Hand-over note: visit to a builder of CNC routers and gluing machines

They need an AC servo motor to drive their machines' axes through a gearbox, 20,000 a year. Their drive, gearboxes and cables are fixed, so the motor has to suit them.

**Ratings:** 1.2 kW, 4 N m continuous at 3,000 rpm in air of 0 to 40 °C, and 12 N m peak. The drive gives three-phase 220 V, 5 A rated and 15 A peak. It expects eight poles and a 2,500-line encoder with A, B, Z and U, V, W signals on 5 V. It also handles overload. The axes are horizontal, so no holding brake is wanted.

**Gearbox face:** 110 mm square flange, pilot 95 h7 and 4 high, four M8 bolts on a 130 mm circle, put in from the motor's side. Shaft 19 h6, standing out 48 mm, with a 6 x 6 x 32 key centred 28 mm in front of the face and an M6 end thread 16 deep.

**Shaft loads:** 560 N radially at the key's middle, with 185 N pushing into the motor. Bearings to last 15,000 hours at that.

**Room:** at most 200 mm behind the mounting face, 115 mm above the shaft's axis with the plugs off, and no wider than the flange. At most 6.5 kg.

**Cables:** a four-pin power plug and a fifteen-pin feedback plug, both coming from above. Each fits a 28 mm threaded shell with a 32 mm square flange.

**Environment:** IP65, against dust, glue wash-down and oil mist.

**Smoothness:** glue beads show every ripple. With the power off, the shaft's torque may vary by 0.1 N m peak to peak at most.

**Service:** their fitters want to change the encoder with the motor still on its gearbox.

We have the usual motor maker's shop: machining, presswork, winding, coating, test bays and a tool room, with suppliers for castings, forgings, profiles, mouldings, sintered parts, sheet metal, electronics and standard parts.

---

**What reaches the shaft**

1. There is no gearing inside, so the rotor gives all the torque: 4 N m × 314 rad/s = 1.26 kW. The worst load case is 12 N m with 560 N acting 28 mm in front of the face and 185 N pushing inward.

**Torque from 68 mm of iron**

2. The stator bore is 58.6 mm and the stack 68 mm long. The rated torque then needs a shear stress in the air gap of 4 / (2π × 0.0293² × 0.068) = 10.9 kPa, which is ordinary for an enclosed magnet motor. A 34 mm stack would need twice that from the same 5 A. The peak sets the length: at 15 A, 60 mm of iron would give an estimated 11.8 N m hot, 2 % short of the 12 asked for. With 68 mm it is 11.8 × 68 / 60 = 13.4 N m.

3. Twelve teeth carry one coil each. A distributed winding for eight poles would span about π × 75 / 8 = 29 mm per coil, with crossing ends that take up length. Tooth coils rise only about 9 mm beyond the stack.

4. Each coil has 36 turns of 0.95 mm wire, four coils in series per phase. At 5 A that is 5 / 0.71 = 7 A/mm². With an estimated 1.28 ohm between lines, the copper loses 1.5 × 5² × 1.28 = 48 W cold and about 66 W hot. Polyester liners insulate the slots. A 2.4 mm lane stays open for the winding needle, then takes a T-shaped strip that parts the phases and closes the slot.

**A rotor that turns smoothly**

5. Sixteen NdFeB tiles, 3.5 mm thick, sit on a 50 mm laminated core. Twelve slots and eight poles cog every 15°. The tiles are therefore crowned, and the core is split into two packs set 7.5° apart, so that their cogging largely cancels. Both packs use one sheet: its poles stand 3.75° off its shaft tongue, and one pack is turned over.

6. At 3,000 rpm a tile pulls outward with 0.0131 kg × 314² × 0.027 m = 35 N. Adhesive and a 0.3 mm glass band hold it, leaving 0.5 mm of air gap.

**Bearings and shaft**

7. The bearing centres are 120.6 mm apart, and the load hangs 43 mm in front of the first. The front bearing carries 560 × 163.6 / 120.6 = 760 N, the rear one 200 N. A 6204 in front, rated about 12.7 kN, sees an equivalent load of about 800 N with the inward push. Its life is (12,700 / 800)³ million turns, or about 22,000 h.

8. The front bearing fixes the shaft: a shoulder and a circlip hold its inner ring, and a steel retainer clamps its outer ring. The rear 6203 slides, so the housing can outgrow the shaft. A wave washer loads it with (3.55 − 1.9) × 43 = 71 N.

9. The C45 shaft bends most at the front bearing, where the moment is 560 × 0.043 = 24 N m. Even on the 19 mm of the circlip groove beside it, that would be 36 MPa before stress concentration. A notch factor of 3.5 makes it 126 MPa, against some 220 MPa that C45 endures, so the shaft holds; 12 N m adds only 9 MPa of shear. At 12 N m the key presses on the hub with 1,263 / (26 × 2.5) = 19 MPa.

**A body that clears the gearbox bolts**

10. The housing is an aluminium extrusion between two die-cast shields. A die-cast housing would need draft: 1° over the 96 mm that reach to the stack's rear end is 1.7 mm a side, to be machined away. The outline is a cross with 72 mm arms round a 110 mm tube. It stays 10 mm from each M8 bolt's centre, so a 13 mm head goes in from behind.

11. The stack is shrunk in with at least 0.125 mm. Aluminium outgrows steel by 0.0011 mm/K at this diameter, so the grip lasts to about 130 °C.

**Two plugs from above**

12. Both receptacles on the encoder cover would add a 32 mm flange to the length: 186 + 32 = 218 mm, over the limit. So only feedback sits there, and power sits on the housing. Straight on the housing, its solder cups would end inside the wall, with no room for leads or earth screw. A pedestal 20 mm high gives that room.

**An encoder that follows the shaft**

13. The bought encoder has its own bearings and sits on a 1:10 taper. Bolted rigidly to the shield, it would fight the shaft's runout. A 0.3 mm steel spring lets it follow sideways and endways but not turn. A nylon cap keeps the signal wires off the turning hub.

**Keeping water out**

14. O-rings seal both shields, a lip seal the shaft, and flat gaskets the cover and pedestal. Screws that reach the inside through the front shield or the cover get bonded seals. Each receptacle lands on four bare bosses 1.7 mm high, which squeeze its 2 mm gasket by 15 % and earth its shell.

**How each piece is made, at 20,000 a year**

- Housing: extruded, sawn, bored from both ends, drilled. The section must be constant, with 0.6 mm a side left in the bore.
- Shields, cover, pedestal: die-cast A380, machined at seats and joints. They need draft and 0.5 mm of stock there.
- Shaft: turned, milled, hardened under the seal, ground. It needs centres and grinding reliefs.
- Laminations: stamped from 0.5 mm electrical steel, with pegs that lock the sheets together.
- End insulators: moulded glass-filled nylon, drawn off one way.
- Slot liners and phase separators: extruded polyester, cut to length.
- Balance rings: turned aluminium. Retainer: stamped steel, tapped. Spring mount: stamped stainless.
- Grommet and dust caps: moulded rubber; each cap includes its strap and the receptacle's gasket. Flat gaskets and label: die-cut.
- Connection board: four-layer FR4, which links the coils and makes the star point.
- Bought: bearings, seals, magnets, wire, banding tape, encoder, receptacles, screws and small standard parts.

**Order of assembly**

1. Stack the stator; add liners and insulators, wind, push in the separators, fit and solder the board, varnish.
2. Bond the magnets to both packs. Press ring, packs and ring on the shaft, then band and balance.
3. Clamp the front bearing in its shield. Press the rear bearing and this front end on the shaft; fit the circlip.
4. Heat the housing to 200 °C and drop the stator against its shoulder, guided by a set screw.
5. Fit pedestal, grommet, earth screw and power receptacle. Solder the three leads to the board from the open rear.
6. Fit the rear shield from below with the axis upright, so shim and wave washer stay put. Guide in the rotor, tighten, then add lip seal and key.
7. Fit and plug in the encoder. Lock the rotor with direct current, turn the hub to the U edge and tighten its screw. Add hub cap and cover, test, and label.

**Check against the brief**

- 4 N m at 3,000 rpm: to be tested; estimated 4.6 N m hot at 5 A.
- 12 N m peak: to be tested; estimated 14.3 N m cold and 13.4 hot at 15 A.
- 220 V: to be tested; estimated 61 V per 1,000 rpm, or 184 V at full speed. There, 12 N m takes about 12.6 A through 0.64 ohm and 4.3 ohm of reactance a phase, so √3 × √((106 + 8)² + 54²) = 218 V: the peak has almost no margin at 3,000 rpm. Before release, the buyer must state the drive's lowest output; 33 turns a coil instead of 36 would need 200 V and still give 13.4 × 33 / 36 = 12.3 N m.
- Continuous duty at 40 °C: to be tested, with the encoder's 105 °C limit.
- Eight poles, encoder signals, no brake: met. Gearbox face: met, pilot 95 h7 × 4 and 9 mm holes on 130 mm. Plugs: met in size and pin count; the pin order is still to come from the buyer. Shaft end: missed. The shaft is 19 h6 only up to 5.5 mm before the mounting face, where a step for the seal begins: 42.5 mm of 48. Unless the buyer confirms that the gearbox's hub clears it, the seal and its track must become 19 mm too, with the step moved behind the seal.
- Bearing life: met by calculation for fatigue, 22,000 h against 15,000. Grease life isn't shown, and has to be worked out from the bearings' running temperature.
- Behind the face: met, 186 mm of 200. Above the axis: met, 100.5 mm of 115 with caps. Width: met, 110 mm like the flange.
- Mass: met, 5.9 kg of 6.5.
- IP65: to be tested. The NBR seals must also be checked against the glue and its cleaner, once the buyer names them.
- Ripple: to be tested; estimated 0.07 N m.
- Encoder change on the gearbox: met. The cover, hub and mount screws are reached from the rear, but the axis must be free to move while the encoder is zeroed.
- 20,000 a year: the processes chosen suit it, but capacity isn't shown; cycle times, above all for winding, must be worked out.

These weak spots remain. Line inductance is high, an estimated 6.8 mH, and stays open with the peak's voltage. The power leads have no slack that could reach the rotor, so the power receptacle comes off only after unsoldering. A shrunk-in stator can't be changed in the field. There is no temperature sensor, so the drive must judge overload from current.

design.py (build123d, millimetres) builds the pieces and their assembly, and ends with product, the parts list, where each made piece names the folder of its shop programs. Its other words: bodies: what moves as one, the first standing still; joins: how the copies of a body hold; joints: a tree, each at 0 in the pose drawn; flexible: thin and springy; cables: drawn only; order: each copy with the way it comes from, and how far; show: about six seconds of the product at work; stands: false if it is held, hung or bolted down; mounted: what a wall, door or bench holds; in_place: wound, tied or threaded where it sits; yearly: how many are made in a year; spec: the ratings, loads, sizes and flows of such a product; drives: what moves each axis. Part 1 of 2:

FILE: design.py
"""Square-flange AC servo motor: 110 frame, 220 V, 1.2 kW, 4 N m at 3000 rpm, 8 poles, 2500-line encoder.

Pieces on the motor's axis are built along their own z, which points to the rear; their y is up.
Names that end in _AT are distances behind the mounting face. Half sections are lists of (radius, z), or (radius, z, fillet).
"""
import math
from functools import cache

from build123d import *


# ---- general
FRAME = 110
CENTRE = FRAME / 2  # height of the axis
STOCK = 0.5  # left on cast faces that are machined
DRAFT, CORE_DRAFT = 1, 2  # degrees, outside and on cores
LEAD_IN = 0.5
CLEAR = {2.2: 2.4, 2.5: 2.9, 3: 3.4, 4: 4.5, 5: 5.5}  # clearance holes
PITCH = {2.5: 0.45, 3: 0.5, 4: 0.7, 5: 0.8, 6: 1}
SPIGOT_PLAY = 0.1
ROOT = 0.8  # fillet in cast corners
CORD, GLAND_WIDE, GLAND_DEEP, GLAND_LAND = 1.5, 2, 1.15, 1.6  # O-rings and their grooves

# ---- bearings and seal: bore, outside, width
FRONT_BEARING, FRONT_BEARING_AT = (20, 47, 14), 8  # 6204
REAR_BEARING = (17, 40, 12)  # 6203
SEAL = (20, 35, 7)  # DIN 3760 AS
# The wave washer is 3.55 high when free, at 43 N/mm: it pushes with 70 N as fitted, and with 45 N when tolerances and heat open its gap by 0.55
WAVE_WASHER, WAVE_HIGH, WAVE_DRAWN_IN = (33.2, 39.6, 0.5), 1.9, 0.3  # fitted height, and how far it is drawn into its seats
SHIM = (28, 39.8, 0.5)  # DIN 988
SCREW_SEAL = (4.5, 7, 1)  # under the heads of the screws that reach the inside
# DIN 471: thickness, lug height, back, plier hole, lug width, groove, gap, groove width
FRONT_CIRCLIP = (1.2, 4, 2.6, 2, 4, 19, 3.6, 1.3)

# ---- front shield
FLANGE_THICK, FLANGE_CORNER, FLANGE_EDGE = 12, 14, 0.8
PILOT_D, PILOT_HIGH = 95, 4
MOUNT_CIRCLE, MOUNT_D = 130, 9
HUB_D, RECESS_D, RECESS_FLOOR, RECESS_DRAFT = 39, 78, 1.5, 3
RIB, BOSS_D, BOSS_CIRCLE = 3.4, 9.6, 68.5
BOSS_BORE, BOSS_SEAT_AT = 7.4, 7
FACE_GROOVE_D, FACE_GROOVE_DEEP = 82.5, 0.6
DRAIN_WIDE, DRAIN_DEEP = 4, 1
TIE_CIRCLE, TIE_ANGLE, TIE_BORE, TIE_SUNK = 115, 58, 9.2, 7.5
WEB = 3
CORING_CIRCLE, CORING_WIDE, CORING_ARC, CORING_D, CORING_ANGLE, CORING_DEEP = 103, 3, 78, 6, 34, 9  # pockets under the housing's end
SPIGOT_LONG, SPIGOT_INSIDE = 6, 89
FRONT_BOSS_D, LUG_WIDE, INNER_RIB = 56, 10, 3
SEAL_STOP_D, SEAL_STOP_THICK, BEARING_STOP_D = 31, 3, 41
CLAMP_GAP = 0.15  # the retainer is sprung onto the outer ring until it lands on the lugs
RETAINER_AT = FRONT_BEARING_AT + FRONT_BEARING[2]
RETAINER_THICK, RETAINER_CORNER = 4, 7

# ---- housing
HOUSING_LONG = 131
HOUSING_END_AT = FLANGE_THICK + HOUSING_LONG
ARM_WIDE, TUBE_D = 72, 110
GROOVE_FIRST, GROOVE_PITCH, GROOVE_WIDE, GROOVES = 3.7, 4, 2.4, 8
GROOVE_ROOT_D, GROOVE_DEEP, PORT_GROOVE_DEEP, FIN_ROUND = 106, 7, 1.5, 0.4
TOP_BAND_WIDE = 36
FLUTE_FIRST, FLUTE_PITCH, FLUTE_WIDE, FLUTES = 45.5, 3.5, 1.5, 3
EXTRUDED_BORE, HOUSING_BORE = 96.8, 98
TIE_THREAD_DEEP = 14
LABEL, LABEL_CORNER, LABEL_AT = (44, 18, 0.2), 1, 73

# ---- rear shield
REAR_THICK, REAR_INSET = 5, 0.3
COVER_AT = HOUSING_END_AT + REAR_THICK
REAR_FLOOR, REAR_BOSS_D, REAR_HOLE_D = 1, 48, 16
REAR_BEARING_AT = HOUSING_END_AT + REAR_FLOOR - SHIM[2] - WAVE_HIGH - REAR_BEARING[2]
REAR_RIB_HIGH = 5
COVER_SPIGOT_D, COVER_SPIGOT_INSIDE, COVER_SPIGOT_LONG = 70, 62, 5
COVER_SCREW_CIRCLE, REAR_LUG_WIDE = 61, 8

# ---- encoder cover, pedestal, receptacles and caps
COVER_D, COVER_LONG, COVER_EDGE = 75.4, 38, 1
SEAT_WIDE, SEAT_HIGH = 38.6, 44.5
COVER_WALL, SEAT_WALL, COVER_POST_D, COVER_SUNK, COVER_BORE = 3.2, 6.5, 9.5, 5, 7.4
COVER_CORED_D, COVER_CORES_MEET = 5.3, 25  # the screw holes as cast
COVER_GASKET, COVER_GAP = 1, 0.8  # free and squeezed
FEEDBACK_AT, POWER_AT = 168.5, 123
PEDESTAL, PEDESTAL_HIGH, PEDESTAL_CORNER = 35, 20, 2
PEDESTAL_ROOM, PEDESTAL_FLOOR, PEDESTAL_SCREWS, PEDESTAL_FOOT_D = 27, 3, 19, 26.5
FOOT_SUNK, FOOT_PLAY, FLOOR_FACED_D = 0.5, 0.2, 26  # foot, recess and floor are machined and left bare, for the earth
LEAD_HOLE_D, LEAD_HOLE_OFF, EARTH_OFF, EARTH_TURN = 10, 3, -8.8, 70
GROMMET_BORE, GROMMET_LONG, GROMMET_FLANGE_D, GROMMET_FLANGE = 7.8, 11.5, 12.4, 1
GASKET_THICK, GASKET_SQUEEZED = 1.5, 1.2
PLATE, PLATE_THICK, PLATE_CORNER, PLATE_HOLES = 32, 3, 2.5, 26  # the receptacle's square flange
SHELL_D, SHELL_HIGH = 28, 20
SHELL_BORE, INSERT_TOP, TAIL_D, TAIL_LONG, TAIL_HOLE_D = 23, 6, 22, 4, 24
CUP_END, PIN_TOP, POWER_PIN_D, SIGNAL_PIN_D = -8, 16, 2.4, 1.2
PLATE_THREAD_DEEP = 5.7  # blind, so that no water passes the gasket
STOP_D, STOP_HIGH, STOP_PLAY = 5, 1.7, 0.2  # the flange lands on four bare bosses, which set its gasket's squeeze and earth its shell
CAP_D, CAP_RIM_D, CAP_TOP, CAP_SKIRT, CAP_WALL, CAP_EDGE = 31, 33.6, 24.3, 11, 2, 0.7
CAP_DISH_D, CAP_DISH_DEEP = 28, 0.5
CAP_BASE = 33.4
TAB_WIDE, TAB_REACH, CAP_BLEND = 11, 25, 3
STRAP_WIDE, STRAP_REACH, STRAP_BEND = 8, 22, 6.5

# ---- stator
SHEET, SHEETS, STACK_AT = 0.5, 136, 40
STACK = SHEET * SHEETS
STACK_END_AT = STACK_AT + STACK
SLOTS, STATOR_BORE = 12, 58.6
SHRINK_FIT = 0.16  # at least 0.125 in the H7 bore, so the aluminium grips the stack up to 130 C
NOTCH_WIDE, NOTCH_FLOOR = 4.4, 47.7  # a set screw in this notch clocks the stack as it slides in
TOOTH_WIDE, SLOT_FLOOR, SLOT_CORNER, SLOT_MOUTH, MOUTH_END, SHOE_BACK = 7.5, 44, 1, 2.8, 30.3, 31.3
PEG_D, PEG_HIGH, PEG_GRIP, STATOR_PEG_CIRCLE, STATOR_PEGS = 2, 0.25, 0.02, 80, 6
LINER, LINER_PROUD = 0.5, 2
SEPARATOR, SEPARATOR_PROUD, WEDGE_WIDE = 0.8, 6, 4.4
INSULATOR_D, INSULATOR_BASE, INSULATOR_HIGH, INSULATOR_WALL, INSULATOR_RING_D = 95, 1.5, 10.5, 1.6, 89.6
SADDLE_HIGH, SADDLE_ROUND, CHEEK_WIDE, CHEEK_FOOT = 3.5, 1.25, 11.6, 2.3
POST_R, POST_ANGLES, POST_D, POST_HOLE, POST_HOLE_DEEP = 45.1, (0, 120, 210), 4.7, 1.8, 5.5  # unevenly spaced, so that the board fits one way
COIL_FROM, COIL_TO = 31.9, 42.2
NEEDLE_LANE = 2.4  # left free down the middle of each slot, for a winding needle 2 wide

# ---- connection board, on the rear insulator
BOARD_AT, BOARD_BORE, BOARD_THICK = STACK_END_AT + INSULATOR_HIGH, 60, 1.6
PAD_R, COIL_PAD_ANGLE, COIL_PAD_HOLE, LEAD_PAD_HOLE = 40.3, 6, 1.2, 1.6
PHASES, FIRST_COIL = "UVW", 90  # angle of U's first coil; V and W begin on the next teeth

# ---- rotor
POLES, CORE_D, CORE_BORE, CORE_FIT = 8, 50, 25, 0.03
TONGUE_WIDE, TONGUE_TIP, CORE_WAY_WIDE, CORE_WAY_FLOOR = 3.9, 11.3, 4, 11.1  # each sheet has a tongue in the shaft's keyway
POLE_RIB_WIDE, POLE_RIB_HIGH, ROTOR_PEG_CIRCLE = 2.8, 1, 37
# Against cogging, the magnets are crowned, and the two halves of the core stand half a cogging period apart: 0.07 N m is left, peak to peak
MAGNET_THICK, MAGNET_ARC, MAGNET_CROWN, BOND = 3.5, 38, 16, 0.05
SKEW = 360 / math.lcm(SLOTS, POLES) / 2
PACK_SHEETS, MAGNET_LONG = SHEETS // 2, 33  # 1 shorter than its pack, so that the presses bear on steel only
ROTOR_D = CORE_D + 2 * MAGNET_THICK
BAND = 0.3
BALANCE_D, BALANCE_THICK, BALANCE_RELIEF_D, BALANCE_RELIEF, BALANCE_FIT = 54, 5, 42, 0.5, 0.06

# ---- shaft
SHAFT_D, SHAFT_OUT, SHAFT_STEP_AT, SHAFT_CHAMFER = 19, 48, -5.5, 0.6  # 19 h6
END_THREAD, END_THREAD_DEEP = 6, 16
KEY, KEY_AT, KEYWAY_DEEP = (32, 6, 6), -28, 3.5  # DIN 6885 A
KEY_FIT = 0.03  # keyway P9
SEAT_FIT = 0.01  # k5
TRACK_PLAY = 0.04  # the bearing slides over the seal's track without scoring it
SHOULDER_D, COLLAR_D, COLLAR_LONG, REAR_SHOULDER_D, NECK_D = 26, 31, 3, 22, 14
RELIEF_WIDE, RELIEF_DEEP = 1.3, 0.25  # grinding reliefs
TAPER_D, TAPER_AT, TAPER_LONG, TAPER = 9, 149.5, 10, 1 / 10  # encoder seat 9 mm, 1:10
TAIL_THREAD, TAIL_THREAD_DEEP = 4, 10

# ---- encoder, a bought unit of the 48 mm size, and its mount
SPRING_AT, SPRING_THICK = COVER_AT + COVER_SPIGOT_LONG, 0.3
SPRING_PLATE, SPRING_BORE, SPRING_STUB, SPRING_ROUND = (51, 31), 18, 3, 0.4
SPRING_BEAM, SPRING_BEAM_LONG, SPRING_CUT = 1, 10, 1.5
SPRING_EAR_D, SPRING_EAR_WIDE, SPRING_NECK, SPRING_SLOT = 67.4, 11, 4, 7.4
ENCODER_AT = SPRING_AT + SPRING_THICK
ENCODER_D, ENCODER_END_AT, ENCODER_BASE, ENCODER_CAP_D, ENCODER_EDGE = 48, 173, 8, 47, 1
FOOT_CIRCLE, FOOT_D, FOOT_HIGH, FOOT_THREAD_DEEP = 40, 6, 1, 6.5  # two feet, tapped M3
ENCODER_HUB_D, HUB_END_AT, HUB_FLATS, HUB_FLATS_LONG, HUB_PLAY = 14, 177, 11, 3.5, 0.1
HUB_COLLAR_D, HUB_COLLAR_AT, HUB_COLLAR_LONG = 18, 162, 4
HUB_HOLE_D = 4.2  # the core of an M5 jacking thread, through which the centre screw passes
HUB_SCREW_BORE, HUB_SCREW_SUNK = 8, 5  # the centre screw's head lies inside the hub
HUB_CAP_D, HUB_CAP_WALL, HUB_CAP_ROOM, HUB_CAP_SUNK, HUB_CAP_FIT = 18, 1, 1, 5, 0.04  # its seat is deeper than the gap to the cover, so it is captive
PLUG, PLUG_Y, PLUG_PITCH, PLUG_SUNK, PLUG_GRIP = (15.8, 2.2, 5.3), -14, 1, 3.3, (17, 2.8, 1.5)  # JST SH, 15 ways
PLUG_FIT = 0.02  # its friction lock


# ---- helpers
def polar(radius, angle):
    return radius * math.cos(math.radians(angle)), radius * math.sin(math.radians(angle))


def circle_of(diameter, count, start=0):
    return [polar(diameter / 2, start + 360 * k / count) for k in range(count)]


def slope(height, angle=DRAFT):
    return height * math.tan(math.radians(angle))


def half_section(points):
    with BuildSketch(Plane.XZ) as sketch:
        with BuildLine():
            Polyline(*[point[:2] for point in points], close=True)
        make_face()
        for radius, z, rounding in (point for point in points if len(point) == 3):
            fillet(sketch.vertices().sort_by_distance((radius, z))[0], rounding)
    return sketch.sketch


def turned(points):
    with BuildPart() as body:
        revolve(half_section(points), Axis.Z)
    return body.part


def pin(diameter, start, end, angle=CORE_DRAFT):
    """A core pin or a boss: of that diameter at z = start, and thinner toward z = end."""
    return turned([(0, start), (diameter / 2, start), (diameter / 2 - slope(abs(end - start), angle), end), (0, end)])


def bored(diameter, start, end):
    return turned([(0, start), (diameter / 2, start), (diameter / 2, end), (0, end)])


def drilled_depth(thread, deep):
    return deep + 2.5 * PITCH[thread]


def tapped(thread, deep):
    """A blind tapped hole from z = 0 down: the thread, the drilled run-out and the drill's point."""
    core, floor = (thread - PITCH[thread]) / 2, -drilled_depth(thread, deep)
    return turned([(0, 0), (thread / 2, 0), (thread / 2, -deep), (core, -deep), (core, floor), (0, floor - slope(core, 20))])


def pocket(face, deep, draft, corner):
    """What a core leaves: the face, drawn in along its normal with draft and a rounded floor."""
    with BuildPart() as room:
        extrude(face, amount=deep, taper=draft)
        fillet(room.faces().sort_by(Axis((0, 0, 0), face.normal_at()))[-1].edges(), corner)
    return room.part


def spigot(diameter, root, end, gland=True):
    """The half section of a spigot with its O-ring groove, from its root to its chamfered end."""
    r, way = (diameter - SPIGOT_PLAY) / 2, math.copysign(1, end - root)
    floor, near, far = diameter / 2 - GLAND_DEEP, root + way * GLAND_LAND, root + way * (GLAND_LAND + GLAND_WIDE)
    groove = [(r, near), (floor, near), (floor, far), (r, far)] if gland else []
    return [(r, root), *groove, (r, end - way * LEAD_IN), (r - LEAD_IN, end)]


TIES = circle_of(TIE_CIRCLE, 4, TIE_ANGLE)
CORINGS = circle_of(TIE_CIRCLE, 4, CORING_ANGLE)
MOUNTS = circle_of(MOUNT_CIRCLE, 4, 45)
BOSSES = circle_of(BOSS_CIRCLE, 4)
COVER_SCREWS = circle_of(COVER_SCREW_CIRCLE, 4, 45)
SPRING_SCREWS = circle_of(COVER_SCREW_CIRCLE, 2)
FEET = circle_of(FOOT_CIRCLE, 2, 90)
POSTS = [polar(POST_R, angle) for angle in POST_ANGLES]
PLATE_SCREWS = [(x * PLATE_HOLES / 2, y * PLATE_HOLES / 2) for x, y in ((1, 1), (-1, 1), (-1, -1), (1, -1))]
PEDESTAL_HOLES = circle_of(PEDESTAL_SCREWS, 2, 90)
STATOR_PEG_SPOTS = circle_of(STATOR_PEG_CIRCLE, STATOR_PEGS)
ROTOR_PEG_SPOTS = circle_of(ROTOR_PEG_CIRCLE, POLES)
POWER_PINS = [polar(5.5, angle) for angle in (180, 90, 0, -90)]  # earth, U, V, W
SIGNAL_PINS = sorted(circle_of(15, 10, 9) + circle_of(7, 5, 9), key=lambda spot: spot[1])
OVER = FRAME  # a radius that lies outside every piece

# ---- front shield
FRONT_BOSS_END = RETAINER_AT - CLAMP_GAP
FRONT_SPIGOT_END = FLANGE_THICK + SPIGOT_LONG
SEAL_STOP_AT = SEAL[2] - PILOT_HIGH
PILOT_CUT = [(PILOT_D / 2 - LEAD_IN, -PILOT_HIGH), (PILOT_D / 2 - 0.01, LEAD_IN - PILOT_HIGH), (PILOT_D / 2 - 0.01, 0)]
SEAL_CUT = [(SEAL[1] / 2 + 0.3, -PILOT_HIGH), (SEAL[1] / 2, 0.8 - PILOT_HIGH), (SEAL[1] / 2, SEAL_STOP_AT), (SEAL_STOP_D / 2, SEAL_STOP_AT)]
FRONT_SEAT_CUT = [
    (FRONT_BEARING[1] / 2 + LEAD_IN, FRONT_BOSS_END), (FRONT_BEARING[1] / 2, FRONT_BOSS_END - LEAD_IN), (FRONT_BEARING[1] / 2, FRONT_BEARING_AT),
    (BEARING_STOP_D / 2, FRONT_BEARING_AT), (BEARING_STOP_D / 2, SEAL_STOP_AT + SEAL_STOP_THICK), (SEAL_STOP_D / 2, SEAL_STOP_AT + SEAL_STOP_THICK),
    (SEAL_STOP_D / 2, SEAL_STOP_AT)]
FRONT_SPIGOT_CUT = spigot(HOUSING_BORE, FLANGE_THICK, FRONT_SPIGOT_END)


@cache
def front_shield_casting():
    nose, face, back = -PILOT_HIGH - STOCK, -STOCK, FLANGE_THICK + STOCK
    boss_end, spigot_end, edge = FRONT_BOSS_END + STOCK, FRONT_SPIGOT_END + STOCK, FLANGE_EDGE + STOCK
    pilot, ring, lugs = PILOT_D / 2 + STOCK, HOUSING_BORE / 2 + STOCK, BOSS_CIRCLE / 2 + LUG_WIDE / 2 + 1
    seal, stop, relief, seat = (d / 2 - STOCK for d in (SEAL[1], SEAL_STOP_D, BEARING_STOP_D, FRONT_BEARING[1]))
    stop_back = SEAL_STOP_AT + SEAL_STOP_THICK + STOCK
    with BuildPart() as casting:
        with BuildSketch(Plane.XY.offset(back)):
            RectangleRounded(FRAME, FRAME, FLANGE_CORNER)
        extrude(amount=face - back, taper=DRAFT)
        chamfer(casting.faces().sort_by(Axis.Z)[0].edges(), edge)
        revolve(half_section([(0, nose), (pilot, nose), (pilot + 0.2, face, ROOT), (pilot + 2, face), (pilot + 2, 0), (0, 0)]), Axis.Z)
        revolve(half_section([(0, back), (ring + 0.2, back), (ring, spigot_end), (lugs + 3, spigot_end), (lugs, boss_end), (0, boss_end)]), Axis.Z)
        revolve(half_section([
            (0, nose), (seal, nose), (seal - 0.3, SEAL_STOP_AT - STOCK, ROOT), (stop, SEAL_STOP_AT - STOCK), (stop - 0.15, stop_back), (relief - 0.1, stop_back, ROOT),
            (relief, FRONT_BEARING_AT + STOCK), (seat - 0.4, FRONT_BEARING_AT + STOCK, ROOT), (seat + 0.1, boss_end), (0, boss_end)]), Axis.Z, mode=Mode.SUBTRACT)
        with BuildSketch(Plane.XY.offset(nose), mode=Mode.PRIVATE) as recess:  # four pockets between ribs and bosses
            Circle(RECESS_D / 2)
            Circle(HUB_D / 2, mode=Mode.SUBTRACT)
            with PolarLocations(BOSS_CIRCLE / 2, 4):
                Rectangle(BOSS_CIRCLE, RIB, mode=Mode.SUBTRACT)
                Circle(BOSS_D / 2, mode=Mode.SUBTRACT)
                Rectangle(BOSS_D, BOSS_D, align=(Align.MIN, Align.CENTER), mode=Mode.SUBTRACT)
            fillet([v for v in recess.vertices() if abs(math.hypot(v.X, v.Y) - math.hypot(BOSS_CIRCLE / 2, BOSS_D / 2)) > 0.01], 1.6)
        add([pocket(sector, RECESS_FLOOR - nose, RECESS_DRAFT, 1) for sector in recess.sketch.faces()], mode=Mode.SUBTRACT)
        with BuildSketch(Plane.XY.offset(boss_end), mode=Mode.PRIVATE) as hollow:  # eight pockets between the inner ribs
            Circle(SPIGOT_INSIDE / 2)
            Circle(FRONT_BOSS_D / 2, mode=Mode.SUBTRACT)
            with PolarLocations(0, 4):
                Rectangle(FRAME, INNER_RIB, rotation=45, mode=Mode.SUBTRACT)
                Rectangle(FRAME, INNER_RIB, mode=Mode.SUBTRACT)
            with Locations(*BOSSES):
                Circle(LUG_WIDE / 2, mode=Mode.SUBTRACT)
            offset(amount=-1.9)  # round corners
            offset(amount=1.9)
        add([pocket(-sector, boss_end - RECESS_FLOOR - WEB, CORE_DRAFT, 1) for sector in hollow.sketch.faces()], mode=Mode.SUBTRACT)
        with BuildSketch(Plane.XY.offset(back), mode=Mode.PRIVATE) as coring:  # the flange is cored out between the housing screws
            with PolarLocations(0, 4, TIE_ANGLE + 45):
                SlotArc(Edge.make_circle(CORING_CIRCLE / 2, start_angle=-CORING_ARC / 2, end_angle=CORING_ARC / 2), CORING_WIDE)
            with Locations(*CORINGS):
                Circle(CORING_D / 2)
        add([pocket(-opening, CORING_DEEP, RECESS_DRAFT, 0.8) for opening in coring.sketch.faces()], mode=Mode.SUBTRACT)
        with Locations(*BOSSES):  # cored leads for the drills
            add(pin(BOSS_BORE - STOCK, nose, BOSS_SEAT_AT - STOCK), mode=Mode.SUBTRACT)
            add(pin(CLEAR[4] - 0.3, boss_end, BOSS_SEAT_AT - STOCK), mode=Mode.SUBTRACT)
        with Locations(*MOUNTS):
            add(pin(MOUNT_D - STOCK, face, back), mode=Mode.SUBTRACT)
        with Locations(*TIES):
            add(pin(TIE_BORE - STOCK, face, TIE_SUNK - STOCK), mode=Mode.SUBTRACT)
    return casting.part


def make_front_shield():
    groove, front = FACE_GROOVE_D / 2, -PILOT_HIGH
    with BuildPart() as shield:
        add(front_shield_casting())
        revolve(half_section([(0, front - 1), (0, SEAL_STOP_AT), *SEAL_CUT[::-1], *PILOT_CUT, (OVER, 0), (OVER, front - 1)]), Axis.Z, mode=Mode.SUBTRACT)
        revolve(half_section([
            (0, RETAINER_AT + 1), (0, SEAL_STOP_AT), *FRONT_SEAT_CUT[::-1], (SPIGOT_INSIDE / 2 - 1, FRONT_BOSS_END), (SPIGOT_INSIDE / 2 - 1, FRONT_SPIGOT_END),
            *FRONT_SPIGOT_CUT[::-1], (OVER, FLANGE_THICK), (OVER, RETAINER_AT + 1)]), Axis.Z, mode=Mode.SUBTRACT)
        revolve(half_section([(groove - FACE_GROOVE_DEEP, front), (groove, front + FACE_GROOVE_DEEP), (groove + FACE_GROOVE_DEEP, front)]), Axis.Z, mode=Mode.SUBTRACT)
        with Locations(*MOUNTS):
            add(bored(MOUNT_D, 0, FLANGE_THICK), mode=Mode.SUBTRACT)
        with Locations(*TIES):
            add(bored(TIE_BORE, 0, TIE_SUNK), mode=Mode.SUBTRACT)
            add(bored(CLEAR[5], 0, FLANGE_THICK), mode=Mode.SUBTRACT)
        with Locations(*BOSSES):
            add(bored(BOSS_BORE, front, BOSS_SEAT_AT), mode=Mode.SUBTRACT)
            add(bored(CLEAR[4], front, RETAINER_AT), mode=Mode.SUBTRACT)
        with BuildSketch(Plane.XY.offset(front)):  # drain from the lowest boss
            with Locations((0, -(BOSS_CIRCLE / 2 + groove - DRAIN_WIDE / 2) / 2)):
                SlotCenterToCenter(groove - DRAIN_WIDE / 2 - BOSS_CIRCLE / 2, DRAIN_WIDE, rotation=90)
        extrude(amount=DRAIN_DEEP, mode=Mode.SUBTRACT)
    return shield.part


def retainer_outline():
    side = BOSS_CIRCLE / math.sqrt(2) + 2 * RETAINER_CORNER
    with BuildSketch() as outline:
        RectangleRounded(side, side, RETAINER_CORNER, rotation=45)
    return outline.sketch


def make_bearing_retainer():
    with BuildPart() as retainer:
        extrude(retainer_outline(), amount=RETAINER_THICK)
        Hole(BEARING_STOP_D / 2)
        with Locations(*BOSSES):
            Hole(4 / 2)
    return retainer.part


# ---- housing
STATOR_STOP = STACK_END_AT - FLANGE_THICK
REAR_SPIGOT_STOP = HOUSING_LONG - SPIGOT_LONG - STOCK
STATOR_SEAT_CUT = [(HOUSING_BORE / 2 + LEAD_IN, 0), (HOUSING_BORE / 2, 1.5), (HOUSING_BORE / 2, STATOR_STOP), (EXTRUDED_BORE / 2 - 0.2, STATOR_STOP)]
REAR_RECESS_CUT = [(HOUSING_BORE / 2 + LEAD_IN, HOUSING_LONG), (HOUSING_BORE / 2, HOUSING_LONG - 1.5), (HOUSING_BORE / 2, REAR_SPIGOT_STOP), (EXTRUDED_BORE / 2 - 0.2, REAR_SPIGOT_STOP)]
# Holes in the top for leads, earth screw, stator screw and pedestal screws: across, along, diameter
TOP_HOLES = [
    (0, POWER_AT + LEAD_HOLE_OFF - FLANGE_THICK, LEAD_HOLE_D), (0, POWER_AT + EARTH_OFF - FLANGE_THICK, 4), (0, LABEL_AT - FLANGE_THICK, 4),
    *((y, POWER_AT - FLANGE_THICK, 3) for _, y in PEDESTAL_HOLES)]


def cross_outline(inset=0.0):
    """The motor's outline behind the flange: the corners are cut back to the tube, to clear the mounting bolts."""
    with BuildSketch() as outline:
        Rectangle(FRAME - 2 * inset, ARM_WIDE - 2 * inset)
        Rectangle(ARM_WIDE - 2 * inset, FRAME - 2 * inset)
        Circle(TUBE_D / 2 - inset)
    return outline.sketch


def groove_depth(across):
    """The roots follow the tube; over a screw port the grooves are shallow."""
    if abs(across - TIES[0][0]) < GROOVE_PITCH:
        return PORT_GROOVE_DEEP
    return min(FRAME / 2 - math.sqrt((GROOVE_ROOT_D / 2) ** 2 - across**2), GROOVE_DEEP)


def groove_outline(deep):
    """One groove below y = 0, with a round root and rounded fin tips."""
    half, lip = GROOVE_WIDE / 2, GROOVE_WIDE / 2 + FIN_ROUND + 0.2
    side = [(lip, 1), (lip, 0), (half, 0), (half, -deep)]
    with BuildSketch() as groove:
        Polygon(*[(-x, y) for x, y in side], *side[::-1], align=None)
        fillet([v for v in groove.vertices() if abs(v.Y) < 0.01 and abs(v.X) < half + 0.01], FIN_ROUND)
        fillet(groove.vertices().group_by(Axis.Y)[0], GROOVE_WIDE / 3)
    return groove.sketch


@cache
def housing_section():
    grooves = [side * (GROOVE_FIRST + k * GROOVE_PITCH) for side in (-1, 1) for k in range(GROOVES)]
    sides = [Rot(0, 0, turn) for turn in (0, 90, 180, 270)]
    with BuildSketch() as section:
        add(cross_outline())
        for across in grooves:
            finned = sides if abs(across) > TOP_BAND_WIDE / 2 else sides[1:]  # the top keeps a flat band for pedestal and label
            with Locations(*[side * Pos(across, FRAME / 2) for side in finned]):
                add(groove_outline(groove_depth(across)), mode=Mode.SUBTRACT)
        with Locations(*[side * Pos(flank * ARM_WIDE / 2, FLUTE_FIRST + k * FLUTE_PITCH) for side in sides for flank in (-1, 1) for k in range(FLUTES)]):
            Circle(FLUTE_WIDE / 2, mode=Mode.SUBTRACT)
        fillet([v for v in section.vertices() if max(abs(v.X), abs(v.Y)) > FRAME / 2 - 0.01 and min(abs(v.X), abs(v.Y)) > ARM_WIDE / 2 - 0.01], FIN_ROUND)
        Circle(EXTRUDED_BORE / 2, mode=Mode.SUBTRACT)
    return section.sketch


def make_housing():
    with BuildPart() as housing:
        extrude(housing_section(), amount=HOUSING_LONG)
        revolve(half_section([(0, 0), *STATOR_SEAT_CUT, (0, STATOR_STOP)]), Axis.Z, mode=Mode.SUBTRACT)
        revolve(half_section([(0, HOUSING_LONG), *REAR_RECESS_CUT, (0, REAR_SPIGOT_STOP)]), Axis.Z, mode=Mode.SUBTRACT)
        with Locations(*[Pos(x, y, HOUSING_LONG) for x, y in TIES], *[Pos(x, y, 0) * Rot(180, 0, 0) for x, y in TIES]):
            add(tapped(5, TIE_THREAD_DEEP), mode=Mode.SUBTRACT)
        for across, along, diameter in TOP_HOLES:
            with Locations(Pos(across, 0, along) * Rot(-90, 0, 0)):
                add(bored(diameter, STATOR_BORE / 2, FRAME / 2), mode=Mode.SUBTRACT)
        with Locations(Pos(0, FRAME / 2, POWER_AT - FLANGE_THICK) * Rot(-90, 0, 0)):  # the pedestal's foot stands in this recess
            add(bored(PEDESTAL_FOOT_D + FOOT_PLAY, -FOOT_SUNK, 0), mode=Mode.SUBTRACT)
    return housing.part


def make_label():
    with BuildPart() as label:
        with BuildSketch():
            RectangleRounded(LABEL[0], LABEL[1], LABEL_CORNER)
        extrude(amount=LABEL[2])
    return label.part


# ---- rear shield: z = 0 is the face on the housing
REAR_BOSS_END = REAR_BEARING_AT - HOUSING_END_AT
REAR_RING_END = REAR_THICK + COVER_SPIGOT_LONG
REAR_SEAT_CUT = [
    (REAR_BEARING[1] / 2 + LEAD_IN, REAR_BOSS_END), (REAR_BEARING[1] / 2 + 0.01, REAR_BOSS_END + LEAD_IN), (REAR_BEARING[1] / 2 + 0.01, REAR_FLOOR),
    (REAR_HOLE_D / 2, REAR_FLOOR), (REAR_HOLE_D / 2, REAR_THICK)]
REAR_SPIGOT_CUT = spigot(HOUSING_BORE, 0, -SPIGOT_LONG)
COVER_SPIGOT_CUT = spigot(COVER_SPIGOT_D, REAR_THICK, REAR_RING_END, gland=False)


@cache
def rear_shield_casting():
    front, back, boss_end, spigot_end, ring_end = -STOCK, REAR_THICK + STOCK, REAR_BOSS_END - STOCK, -SPIGOT_LONG - STOCK, REAR_RING_END + STOCK
    ring, boss, cover = HOUSING_BORE / 2 + STOCK, REAR_BOSS_D / 2, COVER_SPIGOT_D / 2 + STOCK
    seat, hole = REAR_BEARING[1] / 2 - STOCK, REAR_HOLE_D / 2 - STOCK
    with BuildPart() as casting:
        with BuildSketch(Plane.XY.offset(front)) as outline:
            add(cross_outline(REAR_INSET))
            fillet(outline.vertices(), 1)
        extrude(amount=back - front, taper=DRAFT)
        revolve(half_section([
            (0, 0), (ring + 2, 0), (ring + 2, front), (ring + 0.2, front, ROOT), (ring, spigot_end), (SPIGOT_INSIDE / 2, spigot_end), (SPIGOT_INSIDE / 2 - 2, -REAR_RIB_HIGH),
            (boss + 2, -REAR_RIB_HIGH), (boss + 0.3, -REAR_RIB_HIGH - 2), (boss, boss_end), (0, boss_end)]), Axis.Z)
        revolve(half_section([(0, REAR_THICK), (cover + 2, REAR_THICK), (cover + 2, back), (cover + 0.2, back, ROOT), (cover, ring_end), (0, ring_end)]), Axis.Z)
        with BuildSketch(Plane.XY.offset(spigot_end), mode=Mode.PRIVATE) as hollow:  # pockets between four ribs
            Circle(SPIGOT_INSIDE / 2 + 0.5)
            Circle(boss + 1, mode=Mode.SUBTRACT)
            with PolarLocations(0, 4, 22.5):
                Rectangle(FRAME, INNER_RIB, mode=Mode.SUBTRACT)
            fillet(hollow.vertices(), 2)
        add([pocket(sector, REAR_FLOOR - spigot_end, RECESS_DRAFT, 1) for sector in hollow.sketch.faces()], mode=Mode.SUBTRACT)
        with BuildSketch(Plane.XY.offset(ring_end), mode=Mode.PRIVATE) as well:  # the encoder's well, with lugs for six screws
            Circle(COVER_SPIGOT_INSIDE / 2)
            for x, y in COVER_SCREWS + SPRING_SCREWS:
                with Locations((x, y)):
                    Circle(REAR_LUG_WIDE / 2, mode=Mode.SUBTRACT)
            fillet(well.vertices(), 1.6)
        add(pocket(-well.sketch.face(), ring_end - REAR_THICK, RECESS_DRAFT, 1), mode=Mode.SUBTRACT)
        revolve(half_section([
            (0, boss_end), (seat + 0.1, boss_end), (seat - 0.4, REAR_FLOOR - STOCK, ROOT), (hole, REAR_FLOOR - STOCK), (hole - 0.2, REAR_THICK), (0, REAR_THICK)]), Axis.Z, mode=Mode.SUBTRACT)
    return casting.part


def make_rear_shield():
    inside = SPIGOT_INSIDE / 2 - 1
    with BuildPart() as shield:
        add(rear_shield_casting())
        revolve(half_section([
            (0, REAR_BOSS_END - 1), (0, REAR_THICK), *REAR_SEAT_CUT[::-1], (inside, REAR_BOSS_END), (inside, -SPIGOT_LONG), *REAR_SPIGOT_CUT[::-1],
            (OVER, 0), (OVER, REAR_BOSS_END - 1)]), Axis.Z, mode=Mode.SUBTRACT)
        revolve(half_section([(0, REAR_RING_END + 1), (0, REAR_RING_END), *COVER_SPIGOT_CUT[::-1], (OVER, REAR_THICK), (OVER, REAR_RING_END + 1)]), Axis.Z, mode=Mode.SUBTRACT)
        for spots, diameter in ((TIES, CLEAR[5]), (COVER_SCREWS, 4), (SPRING_SCREWS, 3)):
            with Locations(*spots):
                add(bored(diameter, -STOCK, REAR_RING_END), mode=Mode.SUBTRACT)
    return shield.part


# ---- encoder cover: z = 0 is the rear shield's face. Its posts land on the shield's lugs, and so set the gasket's squeeze.
COVER_RIM_CAST, COVER_POST_CAST = COVER_GAP - STOCK, COVER_SPIGOT_LONG - STOCK
COVER_SEAT_CUT = [
    (COVER_SPIGOT_D / 2 + 0.3, COVER_GAP), (COVER_SPIGOT_D / 2, COVER_GAP + 0.3), (COVER_SPIGOT_D / 2, COVER_SPIGOT_LONG), ((COVER_SCREW_CIRCLE - COVER_POST_D) / 2 - 1, COVER_SPIGOT_LONG)]
COVER_SEAL_SEAT = COVER_LONG - COVER_SUNK
ON_SEAT = Pos(0, SEAT_HIGH, FEEDBACK_AT - COVER_AT) * Rot(-90, 0, 0)


def cast_stops():
    """The four bosses under a receptacle's flange, as cast; z = 0 is the finished seat."""
    with BuildPart() as stops:
        with Locations(*PLATE_SCREWS):
            add(pin(STOP_D + 2 * STOCK, 0, STOP_HIGH + STOCK, 5))
    return stops.part


def seat_cut():
    """What mill and tap take from a receptacle's seat: all above it but the bosses, and the threads in these."""
    with BuildPart() as cut:
        Box(FRAME, FRAME, 5, align=(Align.CENTER, Align.CENTER, Align.MIN))
        with Locations(*[(x, y, STOP_HIGH) for x, y in PLATE_SCREWS]):
            add(bored(STOP_D, -STOP_HIGH, 0), mode=Mode.SUBTRACT)
            add(tapped(2.5, PLATE_THREAD_DEEP))
    return cut.part


def keyhole(inset, top):
    """The cover's outline: a drum, and on it the block that carries the receptacle."""
    with BuildSketch() as outline:
        Circle(COVER_D / 2 - inset)
        Rectangle(SEAT_WIDE - 2 * inset, top, align=(Align.CENTER, Align.MIN))
    return outline.sketch


@cache
def cover_room():
    with BuildSketch(Plane.XY.offset(COVER_RIM_CAST)) as mouth:
        add(keyhole(COVER_WALL, SEAT_HIGH - SEAT_WALL + 0.2))
        fillet([v for v in mouth.vertices() if v.Y > 1], 1.8)
    with BuildSketch(Plane.XY.offset(COVER_POST_CAST)) as room:  # with four posts for the screws
        add(keyhole(COVER_WALL + 0.2, SEAT_HIGH - SEAT_WALL))
        with PolarLocations(COVER_SCREW_CIRCLE / 2, 4, 45):
            Circle(COVER_POST_D / 2, mode=Mode.SUBTRACT)
            Rectangle(COVER_POST_D, COVER_POST_D, align=(Align.MIN, Align.CENTER), mode=Mode.SUBTRACT)
        fillet([v for v in room.vertices() if abs(v.Y) > 1 and math.hypot(v.X, v.Y) > COVER_SPIGOT_D / 2 - 1], 2)
    with BuildPart() as core:
        extrude(mouth.sketch, amount=COVER_POST_CAST - COVER_RIM_CAST, taper=1.5)
        add(pocket(room.sketch.face(), COVER_LONG - COVER_WALL - COVER_POST_CAST, 1.5, 1))
    return core.part


@cache
def cover_casting():
    with BuildPart() as casting:
        with BuildSketch(Plane.XY.offset(COVER_RIM_CAST)) as outline:
            add(keyhole(0, SEAT_HIGH + STOCK + slope(COVER_LONG)))
            fillet([v for v in outline.vertices() if 0 < v.Y < SEAT_HIGH], 1)
        extrude(amount=COVER_LONG - COVER_RIM_CAST, taper=DRAFT)
        fillet(casting.faces().sort_by(Axis.Z)[-1].edges(), COVER_EDGE)
        add(cover_room(), mode=Mode.SUBTRACT)
        with Locations(*COVER_SCREWS):  # the screw holes are cored from both ends
            add(pin(COVER_BORE - STOCK, COVER_LONG, COVER_SEAL_SEAT + STOCK), mode=Mode.SUBTRACT)
            add(pin(CLEAR[4] - 0.3, COVER_SEAL_SEAT + STOCK, COVER_CORES_MEET), mode=Mode.SUBTRACT)
            add(pin(COVER_CORED_D, COVER_POST_CAST, COVER_CORES_MEET, 1.5), mode=Mode.SUBTRACT)
        with Locations(ON_SEAT):
            add(cast_stops())
            add(pin(TAIL_HOLE_D, 2, -2 * SEAT_WALL), mode=Mode.SUBTRACT)
    return casting.part


def make_encoder_cover():
    with BuildPart() as cover:
        add(cover_casting())
        revolve(half_section([(0, 0), (OVER, 0), (OVER, COVER_GAP), *COVER_SEAT_CUT, (0, COVER_SPIGOT_LONG)]), Axis.Z, mode=Mode.SUBTRACT)
        with Locations(ON_SEAT):
            add(seat_cut(), mode=Mode.SUBTRACT)
        with Locations(*COVER_SCREWS):  # faced and drilled, so that the bonded seals' lips have a land
            add(bored(COVER_BORE, COVER_SEAL_SEAT, COVER_LONG), mode=Mode.SUBTRACT)
            add(bored(CLEAR[4], COVER_SPIGOT_LONG, COVER_LONG), mode=Mode.SUBTRACT)
    return cover.part


def make_cover_gasket():
    with BuildPart() as gasket:
        with BuildSketch():
            add(keyhole(0.1, SEAT_HIGH - 0.1))
            Circle(COVER_SPIGOT_D / 2, mode=Mode.SUBTRACT)
        extrude(amount=COVER_GASKET)
    return gasket.part


# ---- power pedestal: z is up, x points to the rear
FLOOR_HOLES = [((EARTH_OFF, 0), CLEAR[4]), *((spot, CLEAR[3]) for spot in PEDESTAL_HOLES)]
FOOT_END = -GASKET_SQUEEZED - FOOT_SUNK


@cache
def pedestal_casting():
    top = PEDESTAL_HIGH + STOCK
    with BuildPart() as casting:
        with BuildSketch(Plane.XY.offset(top)):
            RectangleRounded(PEDESTAL, PEDESTAL, PEDESTAL_CORNER)
        extrude(amount=-top, taper=DRAFT)
        with BuildSketch(Plane.XY.offset(top), mode=Mode.PRIVATE) as mouth:
            Circle(PEDESTAL_ROOM / 2 + slope(top, CORE_DRAFT))
        add(pocket(-mouth.sketch.face(), PEDESTAL_HIGH - PEDESTAL_FLOOR, CORE_DRAFT, 0.8), mode=Mode.SUBTRACT)
        add(pin(PEDESTAL_FOOT_D, 0, FOOT_END - STOCK, RECESS_DRAFT))  # the foot lands in the housing's recess, so that the screws clamp metal
        with Locations((LEAD_HOLE_OFF, 0)):
            add(pin(LEAD_HOLE_D + 0.5, PEDESTAL_FLOOR + STOCK, FOOT_END - STOCK, RECESS_DRAFT), mode=Mode.SUBTRACT)
        with Locations((0, 0, PEDESTAL_HIGH)):
            add(cast_stops())
    return casting.part


def make_pedestal():
    with BuildPart() as pedestal:
        add(pedestal_casting())
        split(bisect_by=Plane.XY.offset(FOOT_END), keep=Keep.TOP)
        add(bored(FLOOR_FACED_D, PEDESTAL_FLOOR, PEDESTAL_HIGH), mode=Mode.SUBTRACT)
        for spot, diameter in FLOOR_HOLES:
            with Locations(spot):
                add(bored(diameter, FOOT_END, PEDESTAL_FLOOR), mode=Mode.SUBTRACT)
        with Locations((0, 0, PEDESTAL_HIGH)):
            add(seat_cut(), mode=Mode.SUBTRACT)
    return pedestal.part


GASKET_SIDE, GASKET_HOLE_D = PEDESTAL - 1, PEDESTAL_FOOT_D + 0.5


def make_pedestal_gasket():
    with BuildPart() as gasket:
        with BuildSketch():
            RectangleRounded(GASKET_SIDE, GASKET_SIDE, PEDESTAL_CORNER)
            Circle(GASKET_HOLE_D / 2, mode=Mode.SUBTRACT)
        extrude(amount=GASKET_THICK)
    return gasket.part


def make_lead_grommet():
    """Lines the leads' way through the pedestal's floor and the housing; z = 0 is the underside of its flange."""
    bore, outside, flange = GROMMET_BORE / 2, LEAD_HOLE_D / 2, GROMMET_FLANGE_D / 2
    return turned([(bore + 0.2, GROMMET_FLANGE), (flange, GROMMET_FLANGE), (flange, 0), (outside + 0.2, 0), (outside, -GROMMET_LONG), (bore, -GROMMET_LONG)])


CAP_BORE = SHELL_D - 0.3  # it is stretched over the shell
CAP_CEILING = CAP_TOP - CAP_DISH_DEEP - CAP_WALL


def cap_lid_and_strap():
    """The plan of lid, tab and strap, blended into each other, on the strap's bent side view."""
    with BuildPart() as lid:
        with BuildSketch():
            Circle(CAP_RIM_D / 2)
            with Locations((0, TAB_REACH / 2)):
                SlotOverall(TAB_REACH, TAB_WIDE, rotation=90)
            Rectangle(STRAP_WIDE, STRAP_REACH + 1, align=(Align.CENTER, Align.MAX))
            fillet([v for v in vertices() if abs(math.hypot(v.X, v.Y) - CAP_RIM_D / 2) < 0.01 and abs(v.Y) > TAB_WIDE], CAP_BLEND)
        extrude(amount=CAP_TOP)
        with BuildSketch(Plane.YZ):
            with Locations((FRAME / 2 - STRAP_REACH, CAP_TOP / 2)):
                RectangleRounded(FRAME, CAP_TOP, STRAP_BEND)
                RectangleRounded(FRAME - 2 * CAP_WALL, CAP_TOP - 2 * CAP_WALL, STRAP_BEND - CAP_WALL, mode=Mode.SUBTRACT)
            with Locations((-SHELL_D / 2, 0)):
                Rectangle(FRAME, CAP_TOP, align=(Align.MIN, Align.CENTER), mode=Mode.SUBTRACT)
        extrude(amount=CAP_RIM_D, both=True, mode=Mode.INTERSECT)
        fillet([edge for edge in lid.faces().sort_by(Axis.Z)[-1].edges() if edge.geom_type == GeomType.CIRCLE], CAP_EDGE)
    return lid.part


def make_dust_cap():
    """Cap, strap and the gasket under the receptacle are one moulding."""
    under = CAP_TOP - CAP_WALL
    with BuildPart() as cap:
        with BuildSketch():
            RectangleRounded(CAP_BASE, CAP_BASE, PLATE_CORNER)
            Circle(TAIL_HOLE_D / 2, mode=Mode.SUBTRACT)
            with Locations(*PLATE_SCREWS):
                Circle((STOP_D + STOP_PLAY) / 2, mode=Mode.SUBTRACT)
        extrude(amount=CAP_WALL)
        add(cap_lid_and_strap())
        revolve(half_section([(0, under), (CAP_D / 2, under), (CAP_D / 2, CAP_SKIRT + 0.5), (CAP_D / 2 - 0.5, CAP_SKIRT), (0, CAP_SKIRT)]), Axis.Z)
        revolve(half_section([(0, CAP_SKIRT), (CAP_BORE / 2 + LEAD_IN, CAP_SKIRT), (CAP_BORE / 2, CAP_SKIRT + 1), (CAP_BORE / 2, CAP_CEILING), (0, CAP_CEILING)]), Axis.Z, mode=Mode.SUBTRACT)
        add(pin(CAP_DISH_D, CAP_TOP, CAP_TOP - CAP_DISH_DEEP, 60), mode=Mode.SUBTRACT)
    return cap.part


# ---- stator
HALF_SLOT = 180 / SLOTS


def tooth_flank(reach):
    """Half the slot's width, so far out along the slot's middle."""
    return slope(reach, HALF_SLOT) - TOOTH_WIDE / 2 / math.cos(math.radians(HALF_SLOT))


def slot_corners():
    """One slot along +x, from its mouth round to its mouth; the floor's corners carry a radius."""
    side = [(STATOR_BORE / 2 - 1, SLOT_MOUTH / 2), (MOUTH_END, SLOT_MOUTH / 2), (SHOE_BACK, tooth_flank(SHOE_BACK)), (SLOT_FLOOR, tooth_flank(SLOT_FLOOR), SLOT_CORNER)]
    return [(x, -y, *r) for x, y, *r in side] + side[::-1]


def slot_outline():
    with BuildSketch() as slot:
        Polygon(*[corner[:2] for corner in slot_corners()], align=None)
        fillet(slot.vertices().group_by(Axis.X)[-1], SLOT_CORNER)
    return slot.sketch


def interlocked(outline, spots):
    """A lamination with half-sheared pegs, each of which presses into the pit of the next sheet."""
    with BuildPart() as sheet:
        extrude(outline, amount=SHEET)
        with Locations(*spots):
            add(bored(PEG_D + PEG_GRIP, SHEET, SHEET + PEG_HIGH))
            add(bored(PEG_D, 0, PEG_HIGH), mode=Mode.SUBTRACT)
    return sheet.part


def stator_rim():
    with BuildSketch() as rim:
        Circle((HOUSING_BORE + SHRINK_FIT) / 2)
        with Locations((0, NOTCH_FLOOR)):
            RectangleRounded(NOTCH_WIDE, NOTCH_WIDE, 0.3, align=(Align.CENTER, Align.MIN), mode=Mode.SUBTRACT)
    return rim.sketch


def make_stator_lamination():
    with BuildSketch() as outline:
        add(stator_rim())
        Circle(STATOR_BORE / 2, mode=Mode.SUBTRACT)
        with PolarLocations(0, SLOTS, HALF_SLOT):
            add(slot_outline(), mode=Mode.SUBTRACT)
    return interlocked(outline.sketch, STATOR_PEG_SPOTS)


LINER_LONG = STACK + 2 * LINER_PROUD


def make_slot_liner():
    """Its lips cover the backs of the tooth shoes, right up to the slot's mouth."""
    lip, shoe, floor = (MOUTH_END, SLOT_MOUTH / 2), (SHOE_BACK, tooth_flank(SHOE_BACK)), (SLOT_FLOOR, tooth_flank(SLOT_FLOOR))
    with BuildPart() as liner:
        with BuildSketch():
            with BuildLine():
                FilletPolyline(*[(x, -y) for x, y in (lip, shoe, floor)], floor, shoe, lip, radius=SLOT_CORNER)
                offset(amount=LINER, side=Side.LEFT)
            make_face()
        extrude(amount=LINER_LONG)
    return liner.part


SEPARATOR_LONG = STACK + 2 * SEPARATOR_PROUD


def make_phase_separator():
    """A T, pushed down the needle's lane after winding: its blade parts the slot's two phases, and its head is the wedge behind the liner's lips."""
    lean = (SHOE_BACK - MOUTH_END) / (tooth_flank(SHOE_BACK) - SLOT_MOUTH / 2)
    wedge = MOUTH_END + lean * (WEDGE_WIDE - SLOT_MOUTH) / 2 + LINER * math.hypot(1, lean)
    with BuildPart() as separator:
        with BuildSketch():
            with Locations((wedge, 0)):
                RectangleRounded(SEPARATOR, WEDGE_WIDE, 0.2, align=(Align.MIN, Align.CENTER))
                Rectangle(SLOT_FLOOR - LINER - wedge, SEPARATOR, align=(Align.MIN, Align.CENTER))
        extrude(amount=SEPARATOR_LONG)
    return separator.part


CHEEK_AT = COIL_FROM - 0.1 - INSULATOR_WALL / 2


def cheek_outline(wide=CHEEK_WIDE):
    with BuildSketch() as cheek:
        with Locations((CHEEK_AT, 0)):
            RectangleRounded(INSULATOR_WALL, wide, 0.5)
    return cheek.sketch


SADDLE_ROOM = (COIL_FROM + 1, INSULATOR_RING_D / 2 - 1, TOOTH_WIDE - 2 * INSULATOR_BASE, SADDLE_HIGH - INSULATOR_BASE)

def make_end_insulator():
    ring, (room_from, room_to, room_wide, room_high), lean = INSULATOR_RING_D / 2, SADDLE_ROOM, slope(INSULATOR_HIGH, 0.6)
    with BuildPart(mode=Mode.PRIVATE) as tooth:
        with BuildSketch(Plane.YZ.offset(CHEEK_AT)) as saddle:  # the coil's ends lie on it
            Trapezoid(TOOTH_WIDE, SADDLE_HIGH, 90 - CORE_DRAFT, align=(Align.CENTER, Align.MIN))
            fillet(saddle.vertices().group_by(Axis.Y)[-1], SADDLE_ROUND)
        extrude(amount=ring + INSULATOR_WALL / 2 - CHEEK_AT)
        extrude(cheek_outline(TOOTH_WIDE), amount=CHEEK_FOOT)  # its foot stands between the liners' lips
        with BuildSketch(Plane.XY.offset(CHEEK_FOOT)):  # the cheek keeps the wire out of the bore
            add(cheek_outline())
        extrude(amount=INSULATOR_HIGH - CHEEK_FOOT, taper=0.6)
    with BuildPart() as insulator:
        revolve(half_section([
            (ring, 0), (INSULATOR_D / 2, 0), (INSULATOR_D / 2, INSULATOR_BASE), (ring + INSULATOR_WALL, INSULATOR_BASE),
            (ring + INSULATOR_WALL - lean, INSULATOR_HIGH), (ring + lean, INSULATOR_HIGH)]), Axis.Z)
        with PolarLocations(0, SLOTS):
            add(tooth.part)
        with Locations(*POSTS):  # for the connection board's screws
            add(pin(POST_D, 0, INSULATOR_HIGH, 0.6))
            add(pin(POST_HOLE, INSULATOR_HIGH, INSULATOR_HIGH - POST_HOLE_DEEP, 0.6), mode=Mode.SUBTRACT)
        with BuildSketch():  # the saddles are cored out, with room for the pegs
            with PolarLocations((room_from + room_to) / 2, SLOTS):
                RectangleRounded(room_to - room_from, room_wide, 1)
        extrude(amount=room_high, taper=DRAFT, mode=Mode.SUBTRACT)
    return insulator.part


def coil_thick(reach):
    """From the liner to the needle's lane, so far out along the tooth."""
    return slope(reach, HALF_SLOT) - NEEDLE_LANE / 2 / math.cos(math.radians(HALF_SLOT)) - TOOTH_WIDE / 2 - LINER


def make_coil():
    """36 turns on the tooth along +x, drawn as their bundle; z = 0 is the middle of the stack."""
    wide, long, corner = TOOTH_WIDE + 2 * LINER, STACK + 2 * SADDLE_HIGH, SADDLE_HIGH - LINER_PROUD
    with BuildPart() as coil:
        for reach in (COIL_FROM, COIL_TO):
            thick = coil_thick(reach)
            with BuildSketch(Plane.YZ.offset(reach)):
                RectangleRounded(wide + 2 * thick, long + 2 * thick, corner + thick)
        loft(ruled=True)
        with BuildSketch(Plane.YZ):
            RectangleRounded(wide, long, corner)
        extrude(amount=SLOT_FLOOR, mode=Mode.SUBTRACT)
    return coil.part


# The coils in the order in which they go round, each with the pads of its start and its finish; a phase's lead ends beside its first coil
COIL_ANGLES = [FIRST_COIL + k * 360 / SLOTS for k in range(SLOTS)]
COIL_PADS = [(angle - COIL_PAD_ANGLE, angle + COIL_PAD_ANGLE) for angle in COIL_ANGLES]
LEAD_PADS = [angle - HALF_SLOT for angle in COIL_ANGLES[:len(PHASES)]]


def make_connection_board():
    """Puts each phase's four coils in series, makes the star point, and takes the three leads."""
    with BuildPart() as board:
        with BuildSketch():
            Circle(INSULATOR_D / 2)
            Circle(BOARD_BORE / 2, mode=Mode.SUBTRACT)
            with Locations(*POSTS):
                Circle(CLEAR[2.2] / 2, mode=Mode.SUBTRACT)
            with Locations(*[polar(PAD_R, angle) for ends in COIL_PADS for angle in ends]):
                Circle(COIL_PAD_HOLE / 2, mode=Mode.SUBTRACT)
            with Locations(*[polar(PAD_R, angle) for angle in LEAD_PADS]):
                Circle(LEAD_PAD_HOLE / 2, mode=Mode.SUBTRACT)
        extrude(amount=BOARD_THICK)
    return board.part


# ---- rotor
def rotor_outline():
    """The poles stand half the skew off the tongue, so that a pack that is turned over is skewed the other way."""
    with BuildSketch() as outline:
        Circle(CORE_D / 2)
        with PolarLocations(CORE_D / 2, POLES, 180 / POLES + SKEW / 2):  # ribs that space the magnets
            RectangleRounded(2 * POLE_RIB_HIGH, POLE_RIB_WIDE, 0.3)
        Circle(CORE_BORE / 2, mode=Mode.SUBTRACT)
        with Locations((TONGUE_TIP, 0)):
            RectangleRounded(TONGUE_WIDE, TONGUE_WIDE, 0.3, align=(Align.MIN, Align.CENTER))
    return outline.sketch


def make_rotor_lamination():
    return interlocked(rotor_outline(), ROTOR_PEG_SPOTS)


def make_magnet():
    """A tile on +x, thickest in its middle; z = 0 is the middle of its length."""
    inner, off, half = CORE_D / 2 + BOND, ROTOR_D / 2 - MAGNET_CROWN, MAGNET_ARC / 2
    along, across = polar(off, half)
    edge = along + math.sqrt(MAGNET_CROWN**2 - across**2)
    with BuildPart() as magnet:
        with BuildSketch(Plane.XY.offset(-MAGNET_LONG / 2)):
            with BuildLine():
                seat = ThreePointArc(polar(inner, -half), (inner, 0), polar(inner, half))
                crown = ThreePointArc(polar(edge, -half), (ROTOR_D / 2, 0), polar(edge, half))
                Line(seat @ 0, crown @ 0)
                Line(seat @ 1, crown @ 1)
            make_face()
        extrude(amount=MAGNET_LONG, dir=(0, 0, 1))
    return magnet.part


def ring_section(bore, outside, wide):
    return [(bore / 2, 0), (outside / 2, 0), (outside / 2, wide), (bore / 2, wide)]


def make_magnet_band():
    return turned(ring_section(ROTOR_D, ROTOR_D + 2 * BAND, STACK))


# z = 0 lies against the core; the relief clears the pegs
BALANCE_BORE_R = (CORE_BORE + CORE_FIT - BALANCE_FIT) / 2
BALANCE_BORE_CUT = [
    (BALANCE_RELIEF_D / 2, 0), (BALANCE_RELIEF_D / 2 - BALANCE_RELIEF, BALANCE_RELIEF), (BALANCE_BORE_R + LEAD_IN, BALANCE_RELIEF), (BALANCE_BORE_R, BALANCE_RELIEF + LEAD_IN),
    (BALANCE_BORE_R, BALANCE_THICK - LEAD_IN), (BALANCE_BORE_R + LEAD_IN, BALANCE_THICK)]
BALANCE_RIM_CUT = [(BALANCE_D / 2 - 0.3, 0), (BALANCE_D / 2, 0.3), (BALANCE_D / 2, BALANCE_THICK)]


def make_balance_ring():
    return turned(BALANCE_BORE_CUT + BALANCE_RIM_CUT[::-1])


COLLAR_END_AT = STACK_AT - BALANCE_THICK
CORE_SEAT_END_AT = STACK_END_AT + BALANCE_THICK + 1
REAR_SEAT_END_AT = REAR_BEARING_AT + REAR_BEARING[2] + 1
TAIL_END_AT = TAPER_AT + TAPER_LONG
OUTPUT_R, FRONT_SEAT_R, CORE_SEAT_R, REAR_SEAT_R = (SHAFT_D - SEAT_FIT) / 2, (FRONT_BEARING[0] + SEAT_FIT) / 2, (CORE_BORE + CORE_FIT) / 2, (REAR_BEARING[0] + SEAT_FIT) / 2


def taper_radius(at):
    return (TAPER_D - (at - TAPER_AT) * TAPER) / 2


def shaft_front(stock=0.0):
    """From the output end to the collar; stock is left on what is ground."""
    out, track, seat = OUTPUT_R + stock, (SEAL[0] - TRACK_PLAY) / 2 + stock, FRONT_SEAT_R + stock
    return [
        (OUTPUT_R - SHAFT_CHAMFER, -SHAFT_OUT), (out, SHAFT_CHAMFER + stock - SHAFT_OUT), (out, SHAFT_STEP_AT), (track, -PILOT_HIGH),
        (track, FRONT_BEARING_AT - FRONT_CIRCLIP[7]), (seat, FRONT_BEARING_AT), (seat, RETAINER_AT),
        (SHOULDER_D / 2 - 0.3, RETAINER_AT), (SHOULDER_D / 2, RETAINER_AT + 0.3), (SHOULDER_D / 2, COLLAR_END_AT - COLLAR_LONG),
        (COLLAR_D / 2 - 0.3, COLLAR_END_AT - COLLAR_LONG), (COLLAR_D / 2, COLLAR_END_AT - COLLAR_LONG + 0.3), (COLLAR_D / 2, COLLAR_END_AT)]


def shaft_rear(stock=0.0):
    """From the tail to the collar."""
    seat, core, neck_end = REAR_SEAT_R + stock, CORE_SEAT_R + stock, TAPER_AT - 1.5
    return [
        (taper_radius(TAIL_END_AT) - 0.3, TAIL_END_AT), (taper_radius(TAIL_END_AT - 0.3) + stock, TAIL_END_AT - 0.3 - stock), (taper_radius(neck_end) + stock, neck_end),
        (NECK_D / 2 - 0.3, neck_end), (NECK_D / 2, neck_end - 0.3), (NECK_D / 2, REAR_SEAT_END_AT), (REAR_SEAT_R - LEAD_IN, REAR_SEAT_END_AT), (seat, REAR_SEAT_END_AT - 1 - 2 * stock),
        (seat, REAR_BEARING_AT), (REAR_SHOULDER_D / 2 - 0.3, REAR_BEARING_AT), (REAR_SHOULDER_D / 2, REAR_BEARING_AT - 0.3), (REAR_SHOULDER_D / 2, CORE_SEAT_END_AT),
        (CORE_SEAT_R - LEAD_IN, CORE_SEAT_END_AT), (core, CORE_SEAT_END_AT - 1 - 2 * stock), (core, COLLAR_END_AT), (COLLAR_D / 2, COLLAR_END_AT)]
